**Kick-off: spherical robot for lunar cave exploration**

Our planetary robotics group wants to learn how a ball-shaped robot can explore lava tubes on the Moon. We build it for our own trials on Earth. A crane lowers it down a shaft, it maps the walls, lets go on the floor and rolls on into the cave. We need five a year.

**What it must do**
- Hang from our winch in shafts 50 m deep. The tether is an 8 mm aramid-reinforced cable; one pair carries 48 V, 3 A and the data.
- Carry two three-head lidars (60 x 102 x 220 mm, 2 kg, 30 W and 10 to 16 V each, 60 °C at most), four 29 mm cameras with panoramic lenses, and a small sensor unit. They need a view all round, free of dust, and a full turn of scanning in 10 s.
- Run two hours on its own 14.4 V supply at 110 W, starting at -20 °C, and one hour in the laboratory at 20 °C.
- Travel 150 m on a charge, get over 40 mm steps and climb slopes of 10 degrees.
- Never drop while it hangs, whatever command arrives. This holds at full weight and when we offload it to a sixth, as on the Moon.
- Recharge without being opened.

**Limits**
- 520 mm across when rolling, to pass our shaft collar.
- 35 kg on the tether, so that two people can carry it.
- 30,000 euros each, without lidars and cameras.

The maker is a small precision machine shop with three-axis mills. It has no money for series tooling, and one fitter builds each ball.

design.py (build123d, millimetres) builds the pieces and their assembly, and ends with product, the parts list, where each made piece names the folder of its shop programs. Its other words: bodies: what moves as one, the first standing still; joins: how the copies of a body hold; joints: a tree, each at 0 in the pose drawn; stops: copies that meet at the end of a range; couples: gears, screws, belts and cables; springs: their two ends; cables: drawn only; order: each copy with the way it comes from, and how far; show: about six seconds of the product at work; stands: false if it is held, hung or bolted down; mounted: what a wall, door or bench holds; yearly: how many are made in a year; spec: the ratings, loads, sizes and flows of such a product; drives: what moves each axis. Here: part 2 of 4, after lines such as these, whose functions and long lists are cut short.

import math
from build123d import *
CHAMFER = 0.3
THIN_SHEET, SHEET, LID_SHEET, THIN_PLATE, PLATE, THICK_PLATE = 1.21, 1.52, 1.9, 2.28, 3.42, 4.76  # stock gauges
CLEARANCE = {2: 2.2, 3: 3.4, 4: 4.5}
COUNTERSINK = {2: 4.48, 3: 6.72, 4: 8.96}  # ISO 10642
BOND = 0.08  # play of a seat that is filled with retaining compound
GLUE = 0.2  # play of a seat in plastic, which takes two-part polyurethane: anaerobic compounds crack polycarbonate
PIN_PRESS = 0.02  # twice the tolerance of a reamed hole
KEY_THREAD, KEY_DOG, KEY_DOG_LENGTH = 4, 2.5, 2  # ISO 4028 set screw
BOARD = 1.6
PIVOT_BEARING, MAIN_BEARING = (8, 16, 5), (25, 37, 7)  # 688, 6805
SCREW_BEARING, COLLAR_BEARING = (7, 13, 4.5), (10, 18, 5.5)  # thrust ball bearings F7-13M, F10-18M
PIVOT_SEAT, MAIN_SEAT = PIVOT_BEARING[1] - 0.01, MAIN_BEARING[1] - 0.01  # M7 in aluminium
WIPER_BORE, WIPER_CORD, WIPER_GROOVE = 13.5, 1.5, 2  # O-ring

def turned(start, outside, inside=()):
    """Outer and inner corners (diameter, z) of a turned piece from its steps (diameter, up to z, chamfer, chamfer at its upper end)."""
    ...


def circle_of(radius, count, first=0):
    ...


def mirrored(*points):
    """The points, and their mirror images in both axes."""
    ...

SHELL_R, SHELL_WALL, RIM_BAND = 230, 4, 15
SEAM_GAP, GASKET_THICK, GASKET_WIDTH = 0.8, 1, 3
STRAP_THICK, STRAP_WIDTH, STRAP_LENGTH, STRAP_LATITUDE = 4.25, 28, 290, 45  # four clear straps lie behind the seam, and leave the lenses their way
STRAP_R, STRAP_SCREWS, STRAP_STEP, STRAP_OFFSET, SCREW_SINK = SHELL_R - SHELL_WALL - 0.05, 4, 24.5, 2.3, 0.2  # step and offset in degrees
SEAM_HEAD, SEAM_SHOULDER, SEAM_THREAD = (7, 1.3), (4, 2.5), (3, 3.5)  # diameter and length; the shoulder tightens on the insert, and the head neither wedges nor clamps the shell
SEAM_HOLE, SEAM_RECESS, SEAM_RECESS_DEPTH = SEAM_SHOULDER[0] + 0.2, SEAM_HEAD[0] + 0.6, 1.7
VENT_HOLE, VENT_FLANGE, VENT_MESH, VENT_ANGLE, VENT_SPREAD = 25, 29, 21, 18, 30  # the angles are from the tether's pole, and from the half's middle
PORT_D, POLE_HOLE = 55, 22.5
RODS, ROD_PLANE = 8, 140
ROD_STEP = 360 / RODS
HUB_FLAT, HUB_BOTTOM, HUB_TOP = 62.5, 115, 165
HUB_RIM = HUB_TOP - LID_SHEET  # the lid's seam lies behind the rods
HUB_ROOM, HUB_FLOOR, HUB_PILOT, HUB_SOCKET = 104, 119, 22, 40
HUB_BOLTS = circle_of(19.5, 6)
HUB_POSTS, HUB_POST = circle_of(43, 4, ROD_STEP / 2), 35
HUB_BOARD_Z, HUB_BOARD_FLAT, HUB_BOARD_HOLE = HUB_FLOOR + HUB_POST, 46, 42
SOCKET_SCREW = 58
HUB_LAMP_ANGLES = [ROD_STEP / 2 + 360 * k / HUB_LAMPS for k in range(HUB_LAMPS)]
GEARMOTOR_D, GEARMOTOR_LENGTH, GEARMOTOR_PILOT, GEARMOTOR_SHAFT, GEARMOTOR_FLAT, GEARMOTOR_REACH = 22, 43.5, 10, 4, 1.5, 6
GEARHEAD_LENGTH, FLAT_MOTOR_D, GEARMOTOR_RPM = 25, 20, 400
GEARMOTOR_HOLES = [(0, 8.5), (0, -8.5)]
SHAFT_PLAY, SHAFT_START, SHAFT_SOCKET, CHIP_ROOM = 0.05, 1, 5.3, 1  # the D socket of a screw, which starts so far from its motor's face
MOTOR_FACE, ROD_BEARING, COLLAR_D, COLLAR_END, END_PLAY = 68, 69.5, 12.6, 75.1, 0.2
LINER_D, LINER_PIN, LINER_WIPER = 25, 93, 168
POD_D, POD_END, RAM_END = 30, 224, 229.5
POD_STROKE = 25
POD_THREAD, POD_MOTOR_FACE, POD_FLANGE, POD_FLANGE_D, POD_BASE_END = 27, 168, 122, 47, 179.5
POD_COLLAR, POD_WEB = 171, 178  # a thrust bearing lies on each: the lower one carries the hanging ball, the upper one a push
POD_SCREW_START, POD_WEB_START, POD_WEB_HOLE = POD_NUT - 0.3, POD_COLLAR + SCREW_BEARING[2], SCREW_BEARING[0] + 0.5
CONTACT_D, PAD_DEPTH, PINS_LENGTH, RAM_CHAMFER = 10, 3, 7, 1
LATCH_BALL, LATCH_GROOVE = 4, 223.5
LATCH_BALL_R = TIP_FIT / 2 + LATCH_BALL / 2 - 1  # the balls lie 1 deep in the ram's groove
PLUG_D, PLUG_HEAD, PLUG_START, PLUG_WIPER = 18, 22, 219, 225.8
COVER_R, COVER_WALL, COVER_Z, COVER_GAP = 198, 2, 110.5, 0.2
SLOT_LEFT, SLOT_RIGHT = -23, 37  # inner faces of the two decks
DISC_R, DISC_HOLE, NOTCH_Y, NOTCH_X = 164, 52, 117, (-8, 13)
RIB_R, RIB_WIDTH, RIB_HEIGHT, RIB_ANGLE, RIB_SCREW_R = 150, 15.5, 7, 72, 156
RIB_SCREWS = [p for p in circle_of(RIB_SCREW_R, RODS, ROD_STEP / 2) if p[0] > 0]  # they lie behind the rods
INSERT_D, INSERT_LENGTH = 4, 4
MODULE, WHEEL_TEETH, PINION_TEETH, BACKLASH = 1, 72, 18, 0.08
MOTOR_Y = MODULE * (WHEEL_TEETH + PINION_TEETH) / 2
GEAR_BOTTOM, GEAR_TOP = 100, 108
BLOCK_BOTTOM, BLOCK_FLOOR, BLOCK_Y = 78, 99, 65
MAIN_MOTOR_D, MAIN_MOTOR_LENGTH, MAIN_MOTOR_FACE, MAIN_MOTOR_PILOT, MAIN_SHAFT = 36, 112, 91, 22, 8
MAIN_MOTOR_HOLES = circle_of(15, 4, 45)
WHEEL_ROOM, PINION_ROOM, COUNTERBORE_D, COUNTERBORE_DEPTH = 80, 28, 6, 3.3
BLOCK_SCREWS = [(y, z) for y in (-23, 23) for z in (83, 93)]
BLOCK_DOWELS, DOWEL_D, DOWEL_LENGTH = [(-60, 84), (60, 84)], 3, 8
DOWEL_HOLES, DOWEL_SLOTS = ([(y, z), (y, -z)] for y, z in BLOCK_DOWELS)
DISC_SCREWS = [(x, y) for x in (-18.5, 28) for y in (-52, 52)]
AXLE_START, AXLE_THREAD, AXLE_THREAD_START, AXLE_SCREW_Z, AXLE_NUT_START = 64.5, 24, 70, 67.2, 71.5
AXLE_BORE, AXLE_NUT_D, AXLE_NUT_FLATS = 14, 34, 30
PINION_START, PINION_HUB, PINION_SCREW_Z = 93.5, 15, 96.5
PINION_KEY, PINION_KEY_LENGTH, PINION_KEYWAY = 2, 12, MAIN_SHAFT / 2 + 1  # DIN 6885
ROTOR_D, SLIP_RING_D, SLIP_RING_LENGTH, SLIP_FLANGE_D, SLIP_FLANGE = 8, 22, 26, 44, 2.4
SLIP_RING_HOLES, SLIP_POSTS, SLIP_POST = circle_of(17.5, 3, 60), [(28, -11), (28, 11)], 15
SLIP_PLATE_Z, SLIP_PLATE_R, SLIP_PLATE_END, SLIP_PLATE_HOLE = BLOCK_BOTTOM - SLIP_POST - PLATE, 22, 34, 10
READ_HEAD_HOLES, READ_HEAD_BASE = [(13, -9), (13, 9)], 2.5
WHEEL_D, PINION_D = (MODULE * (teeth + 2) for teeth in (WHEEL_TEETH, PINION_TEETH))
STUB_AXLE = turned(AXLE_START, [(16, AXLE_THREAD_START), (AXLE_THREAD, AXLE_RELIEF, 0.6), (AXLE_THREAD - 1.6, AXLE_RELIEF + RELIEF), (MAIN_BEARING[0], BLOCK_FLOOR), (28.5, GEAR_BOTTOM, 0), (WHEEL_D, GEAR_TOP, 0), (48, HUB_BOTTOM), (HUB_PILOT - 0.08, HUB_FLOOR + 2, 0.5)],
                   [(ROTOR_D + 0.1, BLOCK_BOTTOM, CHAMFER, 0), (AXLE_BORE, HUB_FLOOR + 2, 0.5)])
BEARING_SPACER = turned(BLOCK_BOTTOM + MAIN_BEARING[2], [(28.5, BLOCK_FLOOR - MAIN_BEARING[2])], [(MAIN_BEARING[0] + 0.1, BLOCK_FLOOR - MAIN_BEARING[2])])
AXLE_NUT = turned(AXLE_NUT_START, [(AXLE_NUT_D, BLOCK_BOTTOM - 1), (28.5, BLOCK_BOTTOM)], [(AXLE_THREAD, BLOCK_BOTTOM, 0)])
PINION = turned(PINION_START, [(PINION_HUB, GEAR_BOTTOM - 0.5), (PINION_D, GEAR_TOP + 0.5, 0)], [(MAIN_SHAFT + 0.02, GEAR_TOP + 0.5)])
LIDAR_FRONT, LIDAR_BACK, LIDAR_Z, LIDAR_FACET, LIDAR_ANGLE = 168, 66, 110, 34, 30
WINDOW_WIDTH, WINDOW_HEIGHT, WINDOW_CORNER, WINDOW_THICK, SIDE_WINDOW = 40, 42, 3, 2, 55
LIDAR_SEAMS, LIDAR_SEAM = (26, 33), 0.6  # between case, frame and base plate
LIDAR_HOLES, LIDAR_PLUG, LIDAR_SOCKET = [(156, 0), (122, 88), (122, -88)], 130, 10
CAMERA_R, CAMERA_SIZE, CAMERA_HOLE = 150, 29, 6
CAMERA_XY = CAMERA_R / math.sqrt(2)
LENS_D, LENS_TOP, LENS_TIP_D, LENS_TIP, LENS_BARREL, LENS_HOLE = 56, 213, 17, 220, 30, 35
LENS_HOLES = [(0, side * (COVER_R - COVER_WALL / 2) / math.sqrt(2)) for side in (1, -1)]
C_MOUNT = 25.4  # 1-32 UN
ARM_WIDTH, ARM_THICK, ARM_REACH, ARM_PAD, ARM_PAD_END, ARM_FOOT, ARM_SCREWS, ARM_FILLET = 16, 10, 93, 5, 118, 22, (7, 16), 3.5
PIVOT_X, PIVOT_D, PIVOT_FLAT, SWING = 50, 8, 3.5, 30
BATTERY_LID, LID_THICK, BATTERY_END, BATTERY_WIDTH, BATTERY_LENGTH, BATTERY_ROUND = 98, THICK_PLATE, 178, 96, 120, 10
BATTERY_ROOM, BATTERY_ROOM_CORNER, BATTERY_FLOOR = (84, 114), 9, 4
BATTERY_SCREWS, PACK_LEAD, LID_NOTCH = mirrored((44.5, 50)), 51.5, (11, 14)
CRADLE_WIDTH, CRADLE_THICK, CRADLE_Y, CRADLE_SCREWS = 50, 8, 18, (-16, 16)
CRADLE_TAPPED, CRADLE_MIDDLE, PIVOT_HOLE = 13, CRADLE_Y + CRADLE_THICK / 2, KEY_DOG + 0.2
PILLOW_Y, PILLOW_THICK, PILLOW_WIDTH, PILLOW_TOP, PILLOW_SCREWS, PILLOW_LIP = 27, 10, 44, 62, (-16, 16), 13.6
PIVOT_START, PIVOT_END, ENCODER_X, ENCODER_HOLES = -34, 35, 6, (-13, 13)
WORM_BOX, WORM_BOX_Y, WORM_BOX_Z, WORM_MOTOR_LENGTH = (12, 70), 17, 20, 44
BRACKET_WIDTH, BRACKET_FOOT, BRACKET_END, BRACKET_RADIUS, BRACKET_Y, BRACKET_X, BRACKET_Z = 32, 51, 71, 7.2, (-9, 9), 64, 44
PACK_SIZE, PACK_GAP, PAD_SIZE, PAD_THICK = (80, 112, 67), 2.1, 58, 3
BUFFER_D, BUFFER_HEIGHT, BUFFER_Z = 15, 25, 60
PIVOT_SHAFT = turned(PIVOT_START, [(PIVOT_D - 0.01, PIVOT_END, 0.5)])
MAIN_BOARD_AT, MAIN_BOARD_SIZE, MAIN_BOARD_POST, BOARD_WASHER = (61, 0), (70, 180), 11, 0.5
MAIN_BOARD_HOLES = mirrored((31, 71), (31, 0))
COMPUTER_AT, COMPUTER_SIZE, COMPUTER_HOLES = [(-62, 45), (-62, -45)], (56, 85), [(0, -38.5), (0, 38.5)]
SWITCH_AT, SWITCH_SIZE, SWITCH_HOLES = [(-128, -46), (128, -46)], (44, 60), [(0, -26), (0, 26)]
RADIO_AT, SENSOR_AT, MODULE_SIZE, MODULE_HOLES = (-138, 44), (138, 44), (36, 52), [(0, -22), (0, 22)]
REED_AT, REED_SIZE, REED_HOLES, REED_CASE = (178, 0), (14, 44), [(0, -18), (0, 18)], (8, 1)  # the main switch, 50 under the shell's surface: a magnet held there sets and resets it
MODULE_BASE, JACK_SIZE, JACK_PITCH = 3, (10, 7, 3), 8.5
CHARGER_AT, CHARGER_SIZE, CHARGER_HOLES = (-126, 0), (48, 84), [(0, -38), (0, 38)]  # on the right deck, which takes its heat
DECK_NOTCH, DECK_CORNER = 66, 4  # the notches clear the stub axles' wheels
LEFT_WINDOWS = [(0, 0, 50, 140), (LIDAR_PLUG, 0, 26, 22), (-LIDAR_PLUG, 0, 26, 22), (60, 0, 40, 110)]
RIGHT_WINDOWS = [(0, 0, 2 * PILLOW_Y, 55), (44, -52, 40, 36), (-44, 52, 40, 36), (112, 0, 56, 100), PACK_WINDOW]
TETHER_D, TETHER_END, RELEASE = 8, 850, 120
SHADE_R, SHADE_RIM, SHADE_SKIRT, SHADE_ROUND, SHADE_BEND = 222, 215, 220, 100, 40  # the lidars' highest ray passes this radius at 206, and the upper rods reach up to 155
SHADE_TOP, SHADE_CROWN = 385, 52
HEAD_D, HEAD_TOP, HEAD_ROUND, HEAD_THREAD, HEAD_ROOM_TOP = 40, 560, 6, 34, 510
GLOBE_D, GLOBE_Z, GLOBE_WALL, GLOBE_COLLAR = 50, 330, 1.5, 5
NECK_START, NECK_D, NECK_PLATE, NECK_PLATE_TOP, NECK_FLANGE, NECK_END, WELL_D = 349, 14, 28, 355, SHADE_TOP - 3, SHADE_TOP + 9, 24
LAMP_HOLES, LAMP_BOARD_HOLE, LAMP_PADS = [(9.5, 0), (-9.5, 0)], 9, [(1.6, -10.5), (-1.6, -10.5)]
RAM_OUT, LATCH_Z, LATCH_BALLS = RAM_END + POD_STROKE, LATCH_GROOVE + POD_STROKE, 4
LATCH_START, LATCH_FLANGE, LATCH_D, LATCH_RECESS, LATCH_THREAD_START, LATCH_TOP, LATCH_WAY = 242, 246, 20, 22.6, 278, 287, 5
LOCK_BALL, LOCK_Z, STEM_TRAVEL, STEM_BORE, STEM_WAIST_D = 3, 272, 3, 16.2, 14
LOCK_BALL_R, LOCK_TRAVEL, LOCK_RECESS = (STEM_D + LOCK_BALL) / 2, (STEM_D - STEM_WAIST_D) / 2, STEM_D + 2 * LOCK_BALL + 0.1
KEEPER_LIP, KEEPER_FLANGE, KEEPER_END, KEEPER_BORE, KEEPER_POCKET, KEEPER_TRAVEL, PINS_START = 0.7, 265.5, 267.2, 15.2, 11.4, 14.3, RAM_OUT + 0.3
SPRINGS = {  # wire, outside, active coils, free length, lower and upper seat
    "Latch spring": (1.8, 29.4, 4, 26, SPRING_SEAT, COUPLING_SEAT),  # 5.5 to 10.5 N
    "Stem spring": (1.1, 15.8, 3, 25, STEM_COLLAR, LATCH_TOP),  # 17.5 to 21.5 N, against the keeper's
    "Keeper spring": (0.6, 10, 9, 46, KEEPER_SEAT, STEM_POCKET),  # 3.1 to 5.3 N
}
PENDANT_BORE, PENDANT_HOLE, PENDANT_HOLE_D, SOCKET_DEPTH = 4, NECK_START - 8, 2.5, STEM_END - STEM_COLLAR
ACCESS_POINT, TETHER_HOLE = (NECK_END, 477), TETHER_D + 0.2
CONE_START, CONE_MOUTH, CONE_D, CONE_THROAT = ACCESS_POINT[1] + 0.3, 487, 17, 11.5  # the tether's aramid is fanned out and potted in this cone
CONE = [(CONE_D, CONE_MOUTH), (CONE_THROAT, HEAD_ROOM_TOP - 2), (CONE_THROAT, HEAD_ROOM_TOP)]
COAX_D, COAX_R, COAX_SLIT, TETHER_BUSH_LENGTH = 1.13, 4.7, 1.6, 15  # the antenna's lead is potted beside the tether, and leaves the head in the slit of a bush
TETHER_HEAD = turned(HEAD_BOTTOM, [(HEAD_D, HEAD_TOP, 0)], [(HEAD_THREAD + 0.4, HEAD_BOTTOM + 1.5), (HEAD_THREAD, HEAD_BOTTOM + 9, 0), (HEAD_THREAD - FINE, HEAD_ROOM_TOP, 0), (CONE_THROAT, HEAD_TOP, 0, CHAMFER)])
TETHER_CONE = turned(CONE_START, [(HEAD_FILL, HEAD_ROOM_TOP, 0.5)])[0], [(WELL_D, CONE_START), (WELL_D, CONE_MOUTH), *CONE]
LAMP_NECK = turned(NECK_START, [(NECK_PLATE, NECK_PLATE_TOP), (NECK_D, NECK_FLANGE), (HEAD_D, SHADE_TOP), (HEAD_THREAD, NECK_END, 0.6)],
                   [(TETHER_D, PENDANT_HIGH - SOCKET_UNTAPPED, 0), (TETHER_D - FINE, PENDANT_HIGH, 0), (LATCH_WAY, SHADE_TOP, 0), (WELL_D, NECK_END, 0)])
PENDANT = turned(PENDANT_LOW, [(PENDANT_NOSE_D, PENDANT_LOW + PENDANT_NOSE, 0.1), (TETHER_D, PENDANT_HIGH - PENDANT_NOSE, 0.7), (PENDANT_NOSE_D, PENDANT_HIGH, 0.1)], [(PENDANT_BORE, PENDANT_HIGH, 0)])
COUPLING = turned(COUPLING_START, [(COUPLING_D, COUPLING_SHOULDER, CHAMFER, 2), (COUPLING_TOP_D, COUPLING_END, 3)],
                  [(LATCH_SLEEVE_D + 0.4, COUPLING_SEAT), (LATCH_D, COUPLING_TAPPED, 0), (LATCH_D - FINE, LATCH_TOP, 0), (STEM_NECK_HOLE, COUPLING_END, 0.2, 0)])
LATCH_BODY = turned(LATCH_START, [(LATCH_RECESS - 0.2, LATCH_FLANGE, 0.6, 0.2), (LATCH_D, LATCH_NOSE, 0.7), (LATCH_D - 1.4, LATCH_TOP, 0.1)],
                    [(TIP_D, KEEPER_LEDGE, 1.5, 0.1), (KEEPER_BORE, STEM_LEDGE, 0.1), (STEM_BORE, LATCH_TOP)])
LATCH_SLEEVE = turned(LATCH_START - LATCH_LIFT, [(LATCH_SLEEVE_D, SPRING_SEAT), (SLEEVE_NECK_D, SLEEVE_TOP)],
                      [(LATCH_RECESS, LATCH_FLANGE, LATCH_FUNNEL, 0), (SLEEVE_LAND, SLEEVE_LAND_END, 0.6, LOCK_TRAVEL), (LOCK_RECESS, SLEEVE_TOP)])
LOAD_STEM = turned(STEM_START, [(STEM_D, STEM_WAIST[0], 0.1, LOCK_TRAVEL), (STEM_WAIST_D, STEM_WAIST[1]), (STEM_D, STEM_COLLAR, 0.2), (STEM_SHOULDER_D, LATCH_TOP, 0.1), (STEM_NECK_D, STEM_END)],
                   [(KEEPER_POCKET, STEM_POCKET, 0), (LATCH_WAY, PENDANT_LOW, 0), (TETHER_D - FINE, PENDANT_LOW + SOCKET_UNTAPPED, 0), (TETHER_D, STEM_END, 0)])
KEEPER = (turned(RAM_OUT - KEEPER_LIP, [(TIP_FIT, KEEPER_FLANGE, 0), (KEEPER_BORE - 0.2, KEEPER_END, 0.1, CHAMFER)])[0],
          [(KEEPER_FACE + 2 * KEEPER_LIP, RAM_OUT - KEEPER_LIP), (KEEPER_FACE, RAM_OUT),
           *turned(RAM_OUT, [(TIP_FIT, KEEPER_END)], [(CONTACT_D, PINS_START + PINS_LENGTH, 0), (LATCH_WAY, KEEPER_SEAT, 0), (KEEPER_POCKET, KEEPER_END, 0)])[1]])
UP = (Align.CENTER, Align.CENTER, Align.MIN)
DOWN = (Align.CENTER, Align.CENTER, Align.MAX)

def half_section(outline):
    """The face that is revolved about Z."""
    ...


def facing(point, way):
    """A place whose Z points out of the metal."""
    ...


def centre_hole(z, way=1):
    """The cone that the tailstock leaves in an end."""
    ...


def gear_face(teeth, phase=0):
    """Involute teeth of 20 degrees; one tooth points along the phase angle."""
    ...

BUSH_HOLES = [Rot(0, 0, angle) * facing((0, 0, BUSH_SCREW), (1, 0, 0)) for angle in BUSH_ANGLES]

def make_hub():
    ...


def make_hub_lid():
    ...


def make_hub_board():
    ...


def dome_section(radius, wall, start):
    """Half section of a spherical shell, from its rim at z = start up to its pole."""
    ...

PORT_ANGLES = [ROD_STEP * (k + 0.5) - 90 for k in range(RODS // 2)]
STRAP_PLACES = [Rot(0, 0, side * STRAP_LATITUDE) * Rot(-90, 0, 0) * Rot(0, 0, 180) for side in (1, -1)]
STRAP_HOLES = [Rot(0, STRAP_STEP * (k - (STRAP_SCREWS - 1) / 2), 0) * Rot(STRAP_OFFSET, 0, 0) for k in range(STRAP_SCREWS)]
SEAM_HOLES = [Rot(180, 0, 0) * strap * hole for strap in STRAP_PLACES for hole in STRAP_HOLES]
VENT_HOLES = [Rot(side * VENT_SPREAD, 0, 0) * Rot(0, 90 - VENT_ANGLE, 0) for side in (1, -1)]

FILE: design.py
def make_shell_half():
    with BuildPart() as shell:
        revolve(dome_section(SHELL_R, SHELL_WALL, SEAM_GAP / 2), Axis.Z)
        with Locations(*[Pos(x, 0) * Rot(angle, 0, 0) for x in (ROD_PLANE, -ROD_PLANE) for angle in PORT_ANGLES]):
            Cylinder(PORT_D / 2, SHELL_R, align=UP, mode=Mode.SUBTRACT)
        with Locations(facing((0, 0, 0), (1, 0, 0))):
            Hole(POLE_HOLE / 2, 2 * SHELL_R)
            Cylinder(POLE_HOLE / 2, 2 * SHELL_R, align=UP, mode=Mode.SUBTRACT)
        with Locations(*[hole * Pos(0, 0, SHELL_R) for hole in SEAM_HOLES]):
            CounterBoreHole(SEAM_HOLE / 2, SEAM_RECESS / 2, SEAM_RECESS_DEPTH, 2 * SHELL_WALL)
        with Locations(*[hole * Pos(0, 0, SHELL_R) for hole in VENT_HOLES]):
            Hole(VENT_HOLE / 2, 2 * SHELL_WALL)
    return shell.part


def make_seam_strap():
    with BuildPart() as strap:
        revolve(dome_section(STRAP_R, STRAP_THICK, STRAP_R / 2), Axis.Z)
        Box(STRAP_LENGTH, STRAP_WIDTH, SHELL_R, align=UP, mode=Mode.INTERSECT)
        with Locations(*[hole * Pos(0, 0, SHELL_R) for hole in STRAP_HOLES]):
            Hole(INSERT_D / 2, 3 * SHELL_WALL)
    return strap.part


# ---- Inner frame and main joint


def make_stub_axle():
    with BuildPart() as axle:
        revolve(half_section(STUB_AXLE), Axis.Z)
        with BuildSketch(Plane.XY.offset(GEAR_BOTTOM)):
            Circle(WHEEL_D)
            add(gear_face(WHEEL_TEETH), mode=Mode.SUBTRACT)
        extrude(amount=GEAR_TOP - GEAR_BOTTOM, mode=Mode.SUBTRACT)
        with Locations(*[(x, y, HUB_BOTTOM) for x, y in HUB_BOLTS]):
            Hole(4 / 2, HUB_BOTTOM - GEAR_BOTTOM)
        with Locations(facing((0, 0, AXLE_SCREW_Z), (1, 0, 0))):
            Cylinder(3 / 2, AXLE_THREAD, align=UP, mode=Mode.SUBTRACT)
    return axle.part


def make_bearing_spacer():
    with BuildPart() as spacer:
        revolve(half_section(BEARING_SPACER), Axis.Z)
    return spacer.part


def make_axle_nut():
    with BuildPart() as nut:
        revolve(half_section(AXLE_NUT), Axis.Z)
        Box(AXLE_NUT_FLATS, 2 * AXLE_NUT_D, BLOCK_BOTTOM, align=UP, mode=Mode.INTERSECT)
    return nut.part


def make_pinion():
    with BuildPart() as pinion:
        revolve(half_section(PINION), Axis.Z)
        with BuildSketch(Plane.XY.offset(GEAR_BOTTOM - 0.5)):
            Circle(PINION_D)
            add(gear_face(PINION_TEETH), mode=Mode.SUBTRACT)
        extrude(amount=GEAR_TOP, mode=Mode.SUBTRACT)
        with Locations((0, 0, PINION_START)):
            Box(PINION_KEYWAY, PINION_KEY, GEAR_TOP, align=(Align.MIN, Align.CENTER, Align.MIN), mode=Mode.SUBTRACT)
        with Locations(facing((0, 0, PINION_SCREW_Z), (0, 1, 0))):
            Cylinder(3 / 2, PINION_D, align=UP, mode=Mode.SUBTRACT)
    return pinion.part


def make_end_block():
    seat, width = MAIN_SEAT, MAIN_BEARING[2]
    with BuildPart() as block:
        with Locations(((SLOT_LEFT + SLOT_RIGHT) / 2, 0, BLOCK_BOTTOM)):
            Box(SLOT_RIGHT - SLOT_LEFT, 2 * BLOCK_Y, COVER_Z - BLOCK_BOTTOM, align=UP)
        with BuildSketch(Plane.XY.offset(BLOCK_FLOOR)):
            Rectangle(2 * WHEEL_ROOM, WHEEL_ROOM)
            Rectangle(PINION_ROOM, 4 * BLOCK_Y)
        extrude(amount=COVER_Z, mode=Mode.SUBTRACT)
        Hole((seat - 3) / 2)
        with Locations(facing((0, 0, BLOCK_FLOOR), (0, 0, 1)), facing((0, 0, BLOCK_BOTTOM), (0, 0, -1))):
            CounterSinkHole(seat / 2, seat / 2 + CHAMFER, depth=width, counter_sink_angle=90)
        with Locations((0, MOTOR_Y, MAIN_MOTOR_FACE)):
            Hole(MAIN_MOTOR_PILOT / 2)
            Cylinder(MAIN_MOTOR_D / 2 + 0.3, MAIN_MOTOR_FACE, align=DOWN, mode=Mode.SUBTRACT)
        with Locations(*[(x, MOTOR_Y + y, BLOCK_FLOOR) for x, y in MAIN_MOTOR_HOLES]):
            Hole(CLEARANCE[3] / 2)
            Hole(COUNTERBORE_D / 2, COUNTERBORE_DEPTH)
        with Locations((0, -MOTOR_Y)):
            Hole(PINION_ROOM / 2 - 1)
        with Locations(*[(x, y, COVER_Z) for x, y in DISC_SCREWS], *[(x, y, BLOCK_BOTTOM) for x, y in SLIP_POSTS]):
            Hole(3 / 2, 8)
        with Locations(*[(x, y, z) for x in (SLOT_LEFT, SLOT_RIGHT) for y, z in BLOCK_SCREWS]):
            Cylinder(4 / 2, 2 * 8, rotation=(0, 90, 0), mode=Mode.SUBTRACT)
        with Locations(*[facing((SLOT_RIGHT, y, z), (1, 0, 0)) for y, z in BLOCK_DOWELS]):
            Hole((DOWEL_D - PIN_PRESS) / 2, DOWEL_LENGTH - PLATE + 1)
    return block.part


def make_slip_ring_plate():
    with BuildPart() as plate:
        with BuildSketch():
            Circle(SLIP_PLATE_R)
            RectangleRounded(SLIP_PLATE_END, SLIP_PLATE_END, DECK_CORNER, align=(Align.MIN, Align.CENTER))
            Circle(SLIP_PLATE_HOLE / 2, mode=Mode.SUBTRACT)
            for places, d in ((SLIP_POSTS, CLEARANCE[3]), (SLIP_RING_HOLES, 3), (READ_HEAD_HOLES, 2)):
                with Locations(*places):
                    Circle(d / 2, mode=Mode.SUBTRACT)
        extrude(amount=PLATE)
    return plate.part


def at_each(places, holes):
    return [(y + u, z + v) for y, z in places for u, v in holes]


def arm_foot(deck):
    """Height at which a camera arm's outer arc meets its deck."""
    return CAMERA_SIZE / 2 + ARM_PAD + ARM_REACH - deck


LEFT_FACE, RIGHT_FACE = PLATE - SLOT_LEFT, SLOT_RIGHT + PLATE  # distances of the decks' outer faces from the axis
FRAME_SCREWS = mirrored(*BLOCK_SCREWS, *LIDAR_HOLES)
ARM_HOLES = {deck: [(y, arm_foot(deck) + z) for y in (-CAMERA_XY, CAMERA_XY) for z in ARM_SCREWS] for deck in (LEFT_FACE, RIGHT_FACE)}
BOARD_POSTS = at_each([MAIN_BOARD_AT], MAIN_BOARD_HOLES)
UNIT_SCREWS = at_each(COMPUTER_AT, COMPUTER_HOLES) + at_each(SWITCH_AT, SWITCH_HOLES) + at_each([RADIO_AT, SENSOR_AT], MODULE_HOLES) + at_each([REED_AT], REED_HOLES)
PILLOW_HOLES = [(side * (PILLOW_Y + PILLOW_THICK / 2), z) for side in (-1, 1) for z in PILLOW_SCREWS]
LEFT_TAPPED = {3: ARM_HOLES[LEFT_FACE] + BOARD_POSTS + UNIT_SCREWS}
CHARGER_SCREWS, BRACKET_HOLES = at_each([CHARGER_AT], CHARGER_HOLES), [(y, BRACKET_Z) for y in BRACKET_Y]
RIGHT_TAPPED = {3: ARM_HOLES[RIGHT_FACE] + CHARGER_SCREWS, 4: [(0, BUFFER_Z), (0, -BUFFER_Z)]}


def deck_face(deck, windows, holes):
    """A deck's outline as (y, z); its rim runs flush with the cover."""
    with BuildSketch(mode=Mode.PRIVATE) as outline:
        Circle(round(math.sqrt(COVER_R**2 - deck**2)))
        Rectangle(2 * COVER_R, 2 * COVER_Z, mode=Mode.INTERSECT)
        for y, z, width, height in [*windows, *[(0, z, DECK_NOTCH, 2 * (COVER_Z - BLOCK_FLOOR)) for z in (-COVER_Z, COVER_Z)]]:
            with Locations((y, z)):
                RectangleRounded(width, height, DECK_CORNER, mode=Mode.SUBTRACT)
        with Locations(*holes):
            Circle(CLEARANCE[4] / 2, mode=Mode.SUBTRACT)
    return outline.face()


def make_electronics_deck():
    with BuildPart() as deck:
        extrude(deck_face(LEFT_FACE, LEFT_WINDOWS, FRAME_SCREWS), PLATE, dir=(0, 0, 1))
        with Locations(*LEFT_TAPPED[3]):
            Hole(3 / 2)
    return deck.part


def make_battery_deck():
    with BuildPart() as deck:
        extrude(deck_face(RIGHT_FACE, RIGHT_WINDOWS, FRAME_SCREWS + PILLOW_HOLES + BRACKET_HOLES), PLATE, dir=(0, 0, 1))
        for d, places in RIGHT_TAPPED.items():
            with Locations(*places):
                Hole(d / 2)
        with Locations(*DOWEL_HOLES):
            Hole((DOWEL_D + 0.02) / 2)
        with BuildSketch(), Locations(*DOWEL_SLOTS):
            SlotOverall(DOWEL_D + 2, DOWEL_D + 0.15)
        extrude(amount=PLATE, mode=Mode.SUBTRACT)
    return deck.part


DISC_HOLES = DISC_SCREWS + RIB_SCREWS + [(-x, -y) for x, y in RIB_SCREWS]


def make_end_disc():
    with BuildPart() as disc:
        with BuildSketch():
            Circle(DISC_R)
            Circle(DISC_HOLE / 2, mode=Mode.SUBTRACT)
            for side in (1, -1):  # the lidars' slots run out in a notch
                notch = [(NOTCH_X[0], NOTCH_Y), (NOTCH_X[1], NOTCH_Y), (SLOT_RIGHT, DISC_R), (SLOT_LEFT, DISC_R)]
                Polygon(*[(x, side * y) for x, y in notch][::side], align=None, mode=Mode.SUBTRACT)
            with Locations(*DISC_HOLES):
                Circle(CLEARANCE[3] / 2, mode=Mode.SUBTRACT)
        extrude(amount=SHEET)
    return disc.part


def cover(deck):
    """One side of the inner cover: Z points away from its deck, X along the main axis."""
    with BuildPart() as side:
        revolve(dome_section(COVER_R, COVER_WALL, deck + COVER_GAP), Axis.Z)
        Box(2 * (COVER_Z - COVER_GAP), 2 * COVER_R, COVER_R + 1, align=UP, mode=Mode.INTERSECT)
        with Locations(*LENS_HOLES):
            Hole(LENS_HOLE / 2)
    return side.part


def make_electronics_cover():
    return cover(LEFT_FACE)


def make_battery_cover():
    return cover(RIGHT_FACE)


def make_cover_rib():
    with BuildPart() as rib:
        with BuildSketch(Plane.XZ.rotated((0, 0, -RIB_ANGLE))):
            Circle(COVER_R - COVER_WALL - 0.05)
            with Locations((RIB_R, COVER_Z)):
                Rectangle(RIB_WIDTH, RIB_HEIGHT, align=(Align.MIN, Align.MAX), mode=Mode.INTERSECT)
        revolve(axis=Axis.Z, revolution_arc=2 * RIB_ANGLE)
        with Locations(*[(x, y, COVER_Z) for x, y in RIB_SCREWS]):
            Hole(INSERT_D / 2)
    return rib.part


def arm_holes(deck):
    """Mouth and direction of the holes for the camera and for the deck."""
    return [((CAMERA_XY + x, CAMERA_SIZE / 2, 0), (0, 1, 0)) for x in (-CAMERA_HOLE, CAMERA_HOLE)] + [((deck, arm_foot(deck) + y, 0), (1, 0, 0)) for y in ARM_SCREWS]


def camera_arm(deck):
    """A quarter circle from the deck to the camera's top face: X away from the main axis, Y along it."""
    low = CAMERA_SIZE / 2
    with BuildPart() as arm:
        with BuildSketch() as outline:
            with Locations((deck, low + ARM_PAD)):
                Circle(ARM_REACH - deck)
                Circle(ARM_REACH - deck - ARM_THICK, mode=Mode.SUBTRACT)
                Rectangle(COVER_R, COVER_R, align=Align.MIN, mode=Mode.INTERSECT)
            with Locations((ARM_REACH - ARM_THICK, low)):
                Rectangle(ARM_PAD_END - ARM_REACH + ARM_THICK, ARM_PAD, align=Align.MIN)
            with Locations((deck, arm_foot(deck) - ARM_THICK / 2)):
                Rectangle(ARM_PAD, ARM_FOOT + ARM_THICK / 2, align=Align.MIN)
            roots = [(ARM_REACH, low + ARM_PAD), (deck + ARM_PAD, arm_foot(deck))]
            fillet([outline.vertices().sort_by_distance(root)[0] for root in roots], ARM_FILLET)
        extrude(amount=ARM_WIDTH / 2, both=True)
        with Locations(*[facing(*hole) for hole in arm_holes(deck)]):
            Hole(CLEARANCE[3] / 2, 2 * ARM_PAD)
    return arm.part


def make_long_camera_arm():
    return camera_arm(LEFT_FACE)


def make_short_camera_arm():
    return camera_arm(RIGHT_FACE)


def make_main_board():
    with BuildPart() as board:
        with BuildSketch():
            Rectangle(*MAIN_BOARD_SIZE)
            with Locations(*MAIN_BOARD_HOLES):
                Circle(3.2 / 2, mode=Mode.SUBTRACT)
        extrude(amount=BOARD)
    return board.part


# ---- Battery swing: Z of these pieces lies along the pivot, X toward the battery


def make_pillow_block():
    seat, width = PIVOT_SEAT, PIVOT_BEARING[2]
    with BuildPart() as block:
        with Locations((RIGHT_FACE - PIVOT_X, 0)):
            Box(PILLOW_TOP - RIGHT_FACE, PILLOW_WIDTH, PILLOW_THICK, align=(Align.MIN, Align.CENTER, Align.MIN))
        Hole(PILLOW_LIP / 2)
        with Locations(facing((0, 0, 0), (0, 0, -1))):
            CounterSinkHole(seat / 2, seat / 2 + CHAMFER, depth=width, counter_sink_angle=90)
        with Locations(*[facing((RIGHT_FACE - PIVOT_X, y, PILLOW_THICK / 2), (1, 0, 0)) for y in PILLOW_SCREWS]):
            Hole(4 / 2, 8)
        with Locations(*[(ENCODER_X, y) for y in ENCODER_HOLES]):
            Hole(3 / 2)
    return block.part


def make_pivot_shaft():
    with BuildPart() as shaft:
        revolve(half_section(PIVOT_SHAFT), Axis.Z)
        add(centre_hole(PIVOT_START, -1), mode=Mode.SUBTRACT)
        with Locations((-PIVOT_FLAT, 0, PILLOW_Y - 1)):  # for the gearbox's D bore and the arms' set screws
            Box(PIVOT_D, PIVOT_D, 4 * PIVOT_END, align=(Align.MAX, Align.CENTER, Align.MAX), mode=Mode.SUBTRACT)
        with Locations(*[facing((0, 0, z), (1, 0, 0)) for z in (-CRADLE_MIDDLE, CRADLE_MIDDLE)]):  # for their dog points
            Hole(PIVOT_HOLE / 2)
    return shaft.part


def make_cradle_arm():
    with BuildPart() as arm:
        with BuildSketch():
            Circle(CRADLE_WIDTH / 2)
            Rectangle(BATTERY_LID - PIVOT_X, CRADLE_WIDTH, align=(Align.MIN, Align.CENTER))
            Circle(PIVOT_D / 2, mode=Mode.SUBTRACT)
        extrude(amount=CRADLE_THICK)
        with Locations(*[facing((BATTERY_LID - PIVOT_X, y, CRADLE_THICK / 2), (1, 0, 0)) for y in CRADLE_SCREWS]):
            Hole(4 / 2, 10)
        with Locations(facing((-CRADLE_WIDTH / 2, 0, CRADLE_THICK / 2), (-1, 0, 0))):
            CounterBoreHole(4 / 2, CLEARANCE[4] / 2, CRADLE_WIDTH / 2 - CRADLE_TAPPED, CRADLE_WIDTH / 2)
    return arm.part


def make_torque_bracket():
    with BuildPart() as bracket:
        with BuildSketch() as angle:
            with Locations((RIGHT_FACE, WORM_BOX_Z)):
                Rectangle(BRACKET_END - RIGHT_FACE, THICK_PLATE, align=Align.MIN)
                Rectangle(THICK_PLATE, BRACKET_FOOT - WORM_BOX_Z, align=Align.MIN)
            fillet(angle.vertices().sort_by_distance((RIGHT_FACE + THICK_PLATE, WORM_BOX_Z + THICK_PLATE))[0], BRACKET_RADIUS)
            fillet(angle.vertices().sort_by_distance((RIGHT_FACE, WORM_BOX_Z))[0], BRACKET_RADIUS + THICK_PLATE)
        extrude(amount=BRACKET_WIDTH / 2, both=True)
        with Locations(*[facing(p, way) for z in BRACKET_Y for p, way in (((BRACKET_X, WORM_BOX_Z, z), (0, 1, 0)), ((RIGHT_FACE, BRACKET_Z, z), (1, 0, 0)))]):
            Hole(CLEARANCE[4] / 2, 2 * THICK_PLATE)
    return bracket.part


# ---- Battery: Z points away from the pivot, X along the main axis

CRADLE_HOLES = [(x, side * CRADLE_MIDDLE) for x in CRADLE_SCREWS for side in (-1, 1)]
CASE_DEPTH = BATTERY_END - BATTERY_LID - LID_THICK

def make_battery_lid():
    with BuildPart() as lid:
        Box(BATTERY_WIDTH, BATTERY_LENGTH, LID_THICK, align=DOWN)
        with Locations(*CRADLE_HOLES):
            CounterSinkHole(CLEARANCE[4] / 2, COUNTERSINK[4] / 2, counter_sink_angle=90)
        with Locations(*BATTERY_SCREWS):
            Hole(CLEARANCE[3] / 2)
        with BuildSketch(), Locations((0, -BATTERY_LENGTH / 2)):  # the pack's leads come out here
            SlotOverall(2 * LID_NOTCH[1], LID_NOTCH[0], rotation=90)
        extrude(amount=-LID_THICK, mode=Mode.SUBTRACT)
    return lid.part


def make_battery_case():
    with BuildPart() as case:
        Box(BATTERY_WIDTH, BATTERY_LENGTH, CASE_DEPTH, align=UP)
        fillet(case.edges().filter_by(Axis.Y).group_by(Axis.Z)[-1], BATTERY_ROUND)
        with BuildSketch():
            RectangleRounded(*BATTERY_ROOM, BATTERY_ROOM_CORNER)
        extrude(amount=CASE_DEPTH - BATTERY_FLOOR, mode=Mode.SUBTRACT)
        with Locations(*BATTERY_SCREWS):
            Hole(3 / 2, 8)
    return case.part


def make_pack_pad():
    with BuildPart() as pad:
        with BuildSketch():
            RectangleRounded(PAD_SIZE, PAD_SIZE, 3)
        extrude(amount=PAD_THICK)
    return pad.part


# ---- Tether, shade and lamp


def shade_line(wall):
    """The shade's section, wall outside the mandrel: a straight skirt, a round shoulder, then a flat arc up to the crown."""
    skirt, radius, bend = SHADE_R - THIN_SHEET + wall, SHADE_ROUND - THIN_SHEET + wall, math.radians(SHADE_BEND)
    knee = Vector(skirt - radius * (1 - math.cos(bend)), SHADE_SKIRT + radius * math.sin(bend))
    lower = Edge.make_tangent_arc((skirt, SHADE_SKIRT), (0, 1), knee)
    upper = Edge.make_tangent_arc(knee, lower.tangent_at(1), (SHADE_CROWN / 2 + wall / 10, SHADE_TOP + wall))
    return [Edge.make_line((skirt, SHADE_RIM), lower @ 0), lower, upper, Edge.make_line(upper @ 1, (HEAD_THREAD / 2 + 0.2, SHADE_TOP + wall))]


def make_shade():
    inner, outer = shade_line(0), shade_line(THIN_SHEET)
    ends = [Edge.make_line(inner[0] @ 0, outer[0] @ 0), Edge.make_line(inner[-1] @ 1, outer[-1] @ 1)]
    with BuildPart() as shade:
        revolve(Plane.XZ * Face(Wire(inner + outer + ends)), Axis.Z)
    return shade.part


def make_tether_head():
    with BuildPart() as head:
        revolve(half_section(TETHER_HEAD), Axis.Z)
        fillet(head.edges().group_by(Axis.Z)[-1].sort_by(SortBy.RADIUS)[-1], HEAD_ROUND)
    return head.part


def make_lamp_neck():
    with BuildPart() as neck:
        revolve(half_section(LAMP_NECK), Axis.Z)
        with Locations(*[(x, y, NECK_START) for x, y in LAMP_HOLES]):
            Hole(2 / 2, 7)
    return neck.part


def make_lamp_board():
    with BuildPart() as board:
        with BuildSketch():
            Circle(NECK_PLATE / 2 - 0.2)
            Circle(LAMP_BOARD_HOLE / 2, mode=Mode.SUBTRACT)
            with Locations(*LAMP_HOLES):
                Circle(CLEARANCE[2] / 2, mode=Mode.SUBTRACT)
        extrude(amount=BOARD)
    return board.part


def make_lamp_globe():
    mouth = NECK_PLATE / 2 + 0.1
    with BuildPart() as globe:
        with BuildSketch(Plane.XZ):
            Circle(GLOBE_D / 2)
            Rectangle(2 * (mouth + GLOBE_WALL), NECK_START + GLOBE_COLLAR - GLOBE_Z, align=(Align.CENTER, Align.MIN))
            Circle(GLOBE_D / 2 - GLOBE_WALL, mode=Mode.SUBTRACT)
            Rectangle(2 * mouth, GLOBE_D, align=(Align.CENTER, Align.MIN), mode=Mode.SUBTRACT)
            with Locations((TETHER_HOLE / 2 + 0.2, 0)):
                Rectangle(GLOBE_D, 2 * GLOBE_D, align=(Align.MIN, Align.CENTER), mode=Mode.INTERSECT)
        revolve(axis=Axis.Z)
    return globe.part


def make_coupling():
    with BuildPart() as coupling:
        revolve(half_section(COUPLING), Axis.Z)
    return coupling.part


def make_tether_cone():
    with BuildPart() as cone:
        revolve(half_section(TETHER_CONE), Axis.Z)
    return cone.part


def make_tether_bush():
    with BuildPart() as bush:
        revolve(half_section(turned(0, [(CONE_THROAT - GLUE, TETHER_BUSH_LENGTH)], [(TETHER_HOLE, TETHER_BUSH_LENGTH)])), Axis.Z)
        Box(CONE_THROAT, COAX_SLIT, TETHER_BUSH_LENGTH, align=(Align.MIN, Align.CENTER, Align.MIN), mode=Mode.SUBTRACT)
    return bush.part


def make_pendant():
    with BuildPart() as pendant:
        revolve(half_section(PENDANT), Axis.Z)
        with Locations(facing((0, 0, PENDANT_HOLE), (0, 1, 0))):  # the lamp's two cores come out here
            Cylinder(PENDANT_HOLE_D / 2, TETHER_D, align=UP, mode=Mode.SUBTRACT)
    return pendant.part


def make_latch_body():
    with BuildPart() as body:
        revolve(half_section(LATCH_BODY), Axis.Z)
        for z, ball in ((LATCH_Z, LATCH_BALL), (LOCK_Z, LOCK_BALL)):
            with PolarLocations(LATCH_D / 2, LATCH_BALLS), Locations(facing((0, 0, z), (1, 0, 0))):
                Hole((ball + 0.1) / 2, LATCH_BALL)
    return body.part


def make_load_stem():
    with BuildPart() as stem:
        revolve(half_section(LOAD_STEM), Axis.Z)
    return stem.part


def make_keeper():
    with BuildPart() as keeper:
        revolve(half_section(KEEPER), Axis.Z)
    return keeper.part


def make_latch_sleeve():
    with BuildPart() as sleeve:
        revolve(half_section(LATCH_SLEEVE), Axis.Z)
    return sleeve.part


def coil_spring(name):
    wire, outside, _, _, low, high = SPRINGS[name]
    with BuildPart() as spring:
        with BuildSketch():
            Circle(outside / 2)
            Circle(outside / 2 - wire, mode=Mode.SUBTRACT)
        extrude(amount=high - low)
    return spring.part


def make_latch_spring():
    return coil_spring("Latch spring")


def make_stem_spring():
    return coil_spring("Stem spring")


def make_keeper_spring():
    return coil_spring("Keeper spring")


# ---- Bought parts


def stepped(start, outside, inside=()):
    """A plain round part from its steps (diameter, up to z)."""
    with BuildPart() as part:
        revolve(half_section(turned(start, [(*step, 0) for step in outside], [(*step, 0) for step in inside])), Axis.Z)
    return part.part


def make_screw(standard, d, length):
    head, height, key = {"ISO4762": {2: (3.8, 2, 1.5), 3: (5.5, 3, 2.5), 4: (7, 4, 3)}, "ISO7380": {3: (5.7, 1.65, 2), 4: (7.6, 2.2, 2.5)},
                         "ISO10642": {2: (COUNTERSINK[2], 0, 1.3), 3: (COUNTERSINK[3], 0, 2), 4: (COUNTERSINK[4], 0, 2.5)}, "ISO4026": {d: (d, 0, d / 2)}, "ISO4028": {d: (d, 0, d / 2)}}[standard][d]
    with BuildPart() as screw:
        Cylinder(d / 2, length - KEY_DOG_LENGTH * (standard == "ISO4028"), align=DOWN)
        if standard == "ISO4762":
            Cylinder(head / 2, height, align=UP)
        elif standard == "ISO7380":
            Cone(head / 2, 0.7 * key, height, align=UP)
        elif standard == "ISO4028":
            Cylinder(KEY_DOG / 2, length, align=DOWN)
        elif standard == "ISO10642":
            Cone(d / 2, head / 2, (head - d) / 2, align=DOWN)
        with BuildSketch(Plane.XY.offset(height)):
            RegularPolygon(key / 2, 6, major_radius=False)
        extrude(amount=-0.4 * d, mode=Mode.SUBTRACT)
    return screw.part


def make_bearing(bore, outside, width):
    """Inner and outer ring."""
    land = 0.16 * (outside - bore)
    return (stepped(0, [(bore + 2 * land, width)], [(bore, width)]),
            stepped(0, [(outside, width)], [(outside - 2 * land, 0.3), (bore + 2 * land + 0.1, width - 0.3), (outside - 2 * land, width)]))


def make_thrust_bearing(bore, outside, height):
    """Seat washer with the ball cage, and shaft washer on top."""
    washer = 0.28 * height
    return (stepped(0, [(outside, washer), (outside - 0.6, height - washer)], [(bore + 0.2, washer), (bore + 0.6, height - washer)]),
            stepped(height - washer, [(outside - 0.2, height)], [(bore, height)]))


def make_wiper():
    with BuildPart() as ring:
        Torus((WIPER_BORE + WIPER_CORD) / 2, WIPER_CORD / 2)
    return ring.part


def make_ball(d):
    with BuildPart() as ball:
        Sphere(d / 2)
    return ball.part


def make_seam_screw():
    """A shoulder screw with a low head; its shoulder ends at z = 0."""
    top = SEAM_SHOULDER[1] + SEAM_HEAD[1]
    with BuildPart() as screw:
        revolve(half_section(turned(-SEAM_THREAD[1], [(SEAM_THREAD[0], 0, 0), (*SEAM_SHOULDER, 0), (SEAM_HEAD[0], top, 0, CHAMFER)])), Axis.Z)
        with BuildSketch(Plane.XY.offset(top)):
            RegularPolygon(1, 6, major_radius=False)
        extrude(amount=-1.5, mode=Mode.SUBTRACT)
    return screw.part


def make_vent():
    """A flanged cup, closed by its mesh; Z is the distance from the ball's centre."""
    seat, top = SHELL_R - SHELL_WALL - 1, SHELL_R - 0.7
    return stepped(seat - 1, [(VENT_FLANGE, seat), (VENT_HOLE - GLUE, top)], [(VENT_MESH, top - 0.4), (0, top)])


def make_contact_pins():
    """A potted block with two sprung pins, drawn as they lie pressed on the pad's centre and ring."""
    with BuildPart() as block:
        with Locations((0, 0, PINS_START)):
            Cylinder((CONTACT_D - BOND) / 2, PINS_LENGTH, align=UP)
            with Locations((0, 0), (3, 0)):
                Cylinder(1.5 / 2, PINS_START - RAM_OUT, align=DOWN)
    return block.part


def make_potting():
    with BuildPart() as resin:
        revolve(half_section((CONE, [(TETHER_D, CONE_MOUTH), (TETHER_D, HEAD_ROOM_TOP)])), Axis.Z)
        with Locations((COAX_R, 0, HEAD_ROOM_TOP)):
            Hole(COAX_D / 2)
    return resin.part


def make_nut(d, flats, height):
    with BuildPart() as nut:
        with BuildSketch():
            RegularPolygon(flats / 2, 6, major_radius=False)
            Circle(d / 2, mode=Mode.SUBTRACT)
        extrude(amount=height)
    return nut.part


def make_gearmotor(body, pilot, shaft, holes, thread):
    """A planetary gearmotor's case from its steps (diameter, from z), rear first; its face is at z = 0."""
    steps = [(d, end, 0) for (d, _), end in zip(body, [*[z for _, z in body[1:]], 0])]
    with BuildPart() as case:
        revolve(half_section(turned(body[0][1], [*steps, (*pilot, 0)], [(0, -4), (shaft + 0.1, pilot[1], 0)])), Axis.Z)
        with Locations(*holes):
            Hole(thread / 2, 2.5 * thread)
    return case.part


def make_rod_motor():
    return make_gearmotor([(FLAT_MOTOR_D, -GEARMOTOR_LENGTH), (GEARMOTOR_D, -GEARHEAD_LENGTH)], (GEARMOTOR_PILOT, 0.6), GEARMOTOR_SHAFT, GEARMOTOR_HOLES, 2)


def make_main_motor():
    body = [(MAIN_MOTOR_D - 2, -MAIN_MOTOR_LENGTH), (MAIN_MOTOR_D - 0.4, -0.85 * MAIN_MOTOR_LENGTH), (MAIN_MOTOR_D, -0.45 * MAIN_MOTOR_LENGTH)]
    return make_gearmotor(body, (MAIN_MOTOR_PILOT - 0.04, 2), MAIN_SHAFT, MAIN_MOTOR_HOLES, 3)


def make_motor_shaft(d, length, flat=None):
    """With a flat, or else with a parallel key."""
    with BuildPart() as shaft:
        with Locations((0, 0, -3.9)):
            Cylinder(d / 2, length + 3.9, align=UP)
        if flat:
            with Locations((flat, 0, SHAFT_START - 0.3)):
                Box(d, d, length, align=(Align.MIN, Align.CENTER, Align.MIN), mode=Mode.SUBTRACT)
        else:
            with BuildSketch(Plane.YZ), Locations((0, length - 1 - PINION_KEY_LENGTH / 2)):
                SlotOverall(PINION_KEY_LENGTH, PINION_KEY - 0.02, rotation=90)
            extrude(amount=PINION_KEYWAY - 0.2)
    return shaft.part


def make_slip_ring():
    with BuildPart() as stator:
        revolve(half_section(turned(-SLIP_FLANGE - SLIP_RING_LENGTH, [(SLIP_RING_D, -SLIP_FLANGE), (SLIP_FLANGE_D, 0)], [(0, -10), (ROTOR_D + 0.1, 0, 0)])), Axis.Z)
        with Locations(*SLIP_RING_HOLES):
            Hole(CLEARANCE[3] / 2)
    return stator.part


def make_read_head():
    with BuildPart() as head:
        with Locations((9.5, 0)):
            Box(10, 24, READ_HEAD_BASE, align=(Align.MIN, Align.CENTER, Align.MIN))
            Box(10, 12, 6, align=(Align.MIN, Align.CENTER, Align.MIN))
        with Locations(*READ_HEAD_HOLES):
            Hole(CLEARANCE[2] / 2)
    return head.part


def make_worm_gearmotor():
    """X toward the battery, Z along the pivot, origin on the pivot."""
    with BuildPart() as case:
        with BuildSketch(), Locations((sum(WORM_BOX) / 2 - PIVOT_X, 0)):
            RectangleRounded(WORM_BOX[1] - WORM_BOX[0], 2 * WORM_BOX_Z, 3)
        extrude(amount=WORM_BOX_Y, both=True)
        with Locations(facing((WORM_BOX[0] - PIVOT_X, 0, 0), (-1, 0, 0))):
            Cylinder(31 / 2, WORM_MOTOR_LENGTH, align=UP)
        Hole(14.1 / 2)
        with Locations(*[facing((BRACKET_X - PIVOT_X, WORM_BOX_Z, z), (0, 1, 0)) for z in BRACKET_Y]):
            Hole(4 / 2, 8)
    return case.part


def make_worm_output():
    with BuildPart() as hub:
        with BuildSketch():
            Circle(14 / 2)
            Circle(PIVOT_D / 2, mode=Mode.SUBTRACT)
            with Locations((-PIVOT_FLAT - 0.02, 0)):
                Rectangle(1, 5, align=(Align.MAX, Align.CENTER))
        extrude(amount=WORM_BOX_Y + 0.5, both=True)
    return hub.part


def make_swing_encoder():
    with BuildPart() as encoder:
        with Locations((1, 0)):
            Box(20, 34, 2, align=UP)
            Box(16, 18, 7, align=UP)
        Hole(9 / 2, 3)
        with Locations(*[(ENCODER_X, y) for y in ENCODER_HOLES]):
            Hole(CLEARANCE[3] / 2)
    return encoder.part


def make_cell_pack():
    with BuildPart() as pack:
        with BuildSketch():
            RectangleRounded(*PACK_SIZE[:2], 9.3)
        extrude(amount=PACK_SIZE[2])
    return pack.part


def make_heater():
    with BuildPart() as foil:
        Box(PAD_SIZE, PAD_SIZE, 0.3, align=UP)
    return foil.part


def window_places():
    """The middle of each of a lidar's three windows, Z looking out; the lidar looks along -Y."""
    angle = math.radians(LIDAR_ANGLE)
    y, z = SIDE_WINDOW * math.sin(angle) - LIDAR_FRONT, LIDAR_FACET + SIDE_WINDOW * math.cos(angle)
    return [Pos(0, v, w) * Rot(90 - turn, 0, 0) for v, w, turn in ((-LIDAR_FRONT, 0, 0), (y, z, LIDAR_ANGLE), (y, -z, -LIDAR_ANGLE))]


def make_lidar():
    shoulder = LIDAR_FRONT - (LIDAR_Z - LIDAR_FACET) * math.tan(math.radians(LIDAR_ANGLE))
    half = [(-LIDAR_FRONT, LIDAR_FACET), (-shoulder, LIDAR_Z), (-LIDAR_BACK - 30, LIDAR_Z), (-LIDAR_BACK, LIDAR_Z - 30)]
    with BuildPart() as lidar:
        with BuildSketch(Plane.YZ.offset(SLOT_LEFT)) as outline:
            Polygon(*[(y, -z) for y, z in half], *half[::-1], align=None)
            fillet(outline.vertices(), 6)
        extrude(amount=SLOT_RIGHT - SLOT_LEFT)
        chamfer(lidar.edges().group_by(Axis.X)[0] + lidar.edges().group_by(Axis.X)[-1], 1)
        for x in LIDAR_SEAMS:
            with BuildSketch(Plane.YZ.offset(x)):
                Rectangle(2 * COVER_R, 2 * COVER_R)
                offset(outline.sketch_local, -LIDAR_SEAM, mode=Mode.SUBTRACT)
            extrude(amount=LIDAR_SEAM, mode=Mode.SUBTRACT)
        for place in window_places():
            with BuildSketch(Plane(place)):
                RectangleRounded(WINDOW_WIDTH, WINDOW_HEIGHT, WINDOW_CORNER)
            extrude(amount=-WINDOW_THICK - 0.5, mode=Mode.SUBTRACT)
        with Locations(facing((SLOT_LEFT, -LIDAR_PLUG, 0), (-1, 0, 0))):
            Cylinder(16 / 2, LIDAR_SOCKET, align=UP)
        with Locations(*[facing((x, -y, z), (1, 0, 0)) for x in (SLOT_LEFT, SLOT_RIGHT) for y, z in LIDAR_HOLES]):
            Hole(4 / 2, 8)
    return lidar.part


def make_lidar_window():
    with BuildPart() as window:
        with BuildSketch(Plane.XY.offset(-0.5)):
            RectangleRounded(WINDOW_WIDTH, WINDOW_HEIGHT, WINDOW_CORNER)
        extrude(amount=-WINDOW_THICK)
    return window.part


CAMERA_HOLES = circle_of(CAMERA_HOLE, 4, 45)


def make_camera():
    """It looks along +X."""
    with BuildPart() as camera:
        Box(CAMERA_SIZE, CAMERA_SIZE, CAMERA_SIZE)
        chamfer(camera.edges().filter_by(Axis.X), 1.5)
        with Locations(facing((CAMERA_SIZE / 2, 0, 0), (1, 0, 0))):
            Hole(C_MOUNT / 2, 5)
        with Locations(*[(x, y, CAMERA_SIZE / 2) for x, y in CAMERA_HOLES]):
            Hole(3 / 2, 6)
    return camera.part


def make_lens():
    """Barrel, mirror dome and the small front lens; Z is the distance from the ball's centre."""
    flange, rim = CAMERA_R + CAMERA_SIZE / 2, COVER_R + 0.3
    with BuildPart() as lens:
        with BuildSketch(Plane.XZ):
            with BuildLine():
                Polyline((LENS_TIP_D / 2, LENS_TOP), (LENS_TIP_D / 2, LENS_TIP - 2), (LENS_TIP_D / 2 - 3, LENS_TIP), (0, LENS_TIP), (0, flange - 4), (C_MOUNT / 2, flange - 4),
                         (C_MOUNT / 2, flange), (LENS_BARREL / 2, flange), (LENS_BARREL / 2, rim), (LENS_D / 2, rim), (LENS_D / 2, rim + 1.5))
                RadiusArc((LENS_D / 2, rim + 1.5), (LENS_TIP_D / 2, LENS_TOP), -36)
            make_face()
        revolve(axis=Axis.Z)
    return lens.part


def make_module(size, holes, height, jacks, fins=()):
    """A cased electronic unit on a base with two ears; its jacks stand in a row on top."""
    with BuildPart() as unit:
        with BuildSketch():
            RectangleRounded(*size, 3)
            with Locations(*holes):
                Circle(CLEARANCE[3] / 2, mode=Mode.SUBTRACT)
        extrude(amount=MODULE_BASE)
        Box(size[0], size[1] - 16, height, align=UP)
        with Locations((0, 0, height)):
            with GridLocations(1, JACK_PITCH, 1, jacks):
                Box(*JACK_SIZE, align=UP)
            for x in fins:
                with Locations((x, 0), (-x, 0)):
                    Box(1.5, size[1] - 16, 6, align=UP)
    return unit.part


def make_seam_gasket():
    """It runs along a half's +Y rim from pole plug to pole plug, below the outer surface."""
    with BuildPart() as gasket:
        with BuildSketch():
            Circle(SHELL_R - (SHELL_WALL - GASKET_WIDTH) / 2)
            Circle(SHELL_R - (SHELL_WALL + GASKET_WIDTH) / 2, mode=Mode.SUBTRACT)
            with Locations((0, PLUG_HEAD / 2)):
                Rectangle(2 * SHELL_R, SHELL_R, align=(Align.CENTER, Align.MIN), mode=Mode.INTERSECT)
        extrude(amount=GASKET_THICK / 2, both=True)
    return gasket.part


# ---- Places

BALL = Pos(0, 0, RAM_END)
ENDS = [BALL, BALL * Rot(180, 0, 0)]  # tether end, lower end
STARS = [end * Rot(0, 0, 180 + ROD_STEP / 2) for end in ENDS]
SOCKETS = [star * Rot(0, 0, ROD_STEP * k) for star in STARS for k in range(RODS)]
ROD_PLACES = [socket * Plane((0, 0, ROD_PLANE), x_dir=(0, 0, -1), z_dir=(1, 0, 0)).location for socket in SOCKETS]
PODS = [star * Rot(0, 0, 90) for star in STARS]
RAMS = [PODS[0] * Pos(0, 0, POD_STROKE), PODS[1]]
GEARMOTORS = [rod * Pos(0, 0, MOTOR_FACE) for rod in ROD_PLACES] + [pod * Pos(0, 0, POD_MOTOR_FACE) for pod in PODS]
SCREW_BEARINGS = [rod * Pos(0, 0, ROD_BEARING) for rod in ROD_PLACES] + [
    star * seat for star in STARS for seat in (Pos(0, 0, POD_WEB_START) * Rot(180, 0, 0), Pos(0, 0, POD_WEB))]
WIPERS = [place * Pos(0, 0, z + WIPER_GROOVE / 2) for places, z in ((ROD_PLACES, LINER_WIPER), (STARS, PLUG_WIPER)) for place in places]
HUB_LAMP_PLACES = [star * Rot(0, 0, angle) for star in STARS for angle in HUB_LAMP_ANGLES]
HALVES = [BALL * Plane((0, 0, 0), x_dir=(0, 0, 1), z_dir=(0, side, 0)).location for side in (1, -1)]
STRAPS = [half * strap for half in HALVES for strap in STRAP_PLACES]
SEAM_SCREWS = [strap * hole for strap in STRAPS for hole in STRAP_HOLES]
VENTS = [half * hole for half in HALVES for hole in VENT_HOLES]
BUSH_SCREWS = [rod * hole for rod in ROD_PLACES for hole in BUSH_HOLES]
LATCH_BALL_PLACES, LOCK_BALL_PLACES = ([BALL * Rot(0, 0, 360 * k / LATCH_BALLS) * Pos(r, 0, z) for k in range(LATCH_BALLS)] for r, z in ((LATCH_BALL_R, LATCH_Z), (LOCK_BALL_R, LOCK_Z)))
MAIN_DRIVES = [end * Pos(0, MOTOR_Y) * Rot(0, 0, 90) for end in ENDS]
MAIN_BEARINGS = [end * Pos(0, 0, z) for end in ENDS for z in (BLOCK_BOTTOM, BLOCK_FLOOR - MAIN_BEARING[2])]
RIBS = [end * Rot(0, 0, turn) for end in ENDS for turn in (0, 180)]
VIEWS = [BALL * Rot(0, 0, 45 + 90 * k) for k in range(4)]
ARMS = [BALL * Rot(0, 0, turn) * Pos(0, y) * Rot(90, 0, 0) for turn, y in ((0, CAMERA_XY), (180, -CAMERA_XY), (180, CAMERA_XY), (0, -CAMERA_XY))]
PIVOT = BALL * Pos(PIVOT_X, 0) * Rot(90, 0, 0)
PIVOT_SIDES = [PIVOT, PIVOT * Rot(180, 0, 0)]
BATTERY = BALL * Plane((BATTERY_LID + LID_THICK, 0, 0), x_dir=(0, 0, 1), z_dir=(1, 0, 0)).location
PACK = BATTERY * Pos(0, 0, PACK_GAP)
PADS = [BATTERY * facing((0, 0, CASE_DEPTH - BATTERY_FLOOR), (0, 0, -1)), *[PACK * facing((side * BATTERY_ROOM[0] / 2, 0, PACK_SIZE[2] / 2), (-side, 0, 0)) for side in (1, -1)], BATTERY]
FLIP, OUTWARD = Rot(180, 0, 0), Rot(0, 90, 0)


def on_left(y, z, height=0):
    """A place on the electronics deck, Z pointing away from it."""
    return BALL * Plane((-LEFT_FACE - height, y, z), x_dir=(0, 1, 0), z_dir=(-1, 0, 0)).location


def on_right(y, z, height=0):
    return BALL * Plane((RIGHT_FACE + height, y, z), x_dir=(0, 1, 0), z_dir=(1, 0, 0)).location


def each(places, piece):
    return [place * piece for place in places]


def pattern(places, holes, z):
    return [place * Pos(x, y, z) for place in places for x, y in holes]


def side_screws(places, z, tip, d, length, standard="ISO4026"):
    """Set screws that come in from +X until their tip is at that radius."""
    return each([place * Pos(tip + length, 0, z) * OUTWARD for place in places], make_screw(standard, d, length))


def spacer(length, outside=6):
    return stepped(0, [(outside, length)], [(3.2, length)])


if __name__ == "__main__":
    screw_seat, screw_washer = make_thrust_bearing(*SCREW_BEARING)
    collar_seat, collar_washer = make_thrust_bearing(*COLLAR_BEARING)
    insert = stepped(-INSERT_LENGTH, [(INSERT_D, 0)], [(3, 0)])
    main_inner, main_outer = make_bearing(*MAIN_BEARING)
    pivot_inner, pivot_outer = make_bearing(*PIVOT_BEARING)
    assembly = Compound(children=[
        *each(STARS, make_hub()),  # Hub
        *each([star * Pos(0, 0, HUB_RIM) for star in STARS], make_hub_lid()),  # Hub lid
        *each([star * Pos(0, 0, HUB_BOARD_Z) for star in STARS], make_hub_board()),  # Hub board
        *each(pattern(STARS, HUB_POSTS, HUB_FLOOR), spacer(HUB_POST)),  # Hub board spacer
        *each(pattern(STARS, HUB_POSTS, HUB_BOARD_Z + BOARD), make_screw("ISO4762", 3, 40)),  # Hub board screw
        *each(pattern(STARS, HUB_BOLTS, POD_FLANGE), make_screw("ISO4762", 4, 16)),  # Axle screw
        *each([socket * Pos(SOCKET_SCREW, 0, HUB_RIM) for socket in SOCKETS], make_screw("ISO10642", 3, 6)),  # Outer socket screw
        *each([socket * Pos(SOCKET_SCREW, 0, HUB_BOTTOM) * FLIP for socket in SOCKETS], make_screw("ISO10642", 3, 8)),  # Inner socket screw
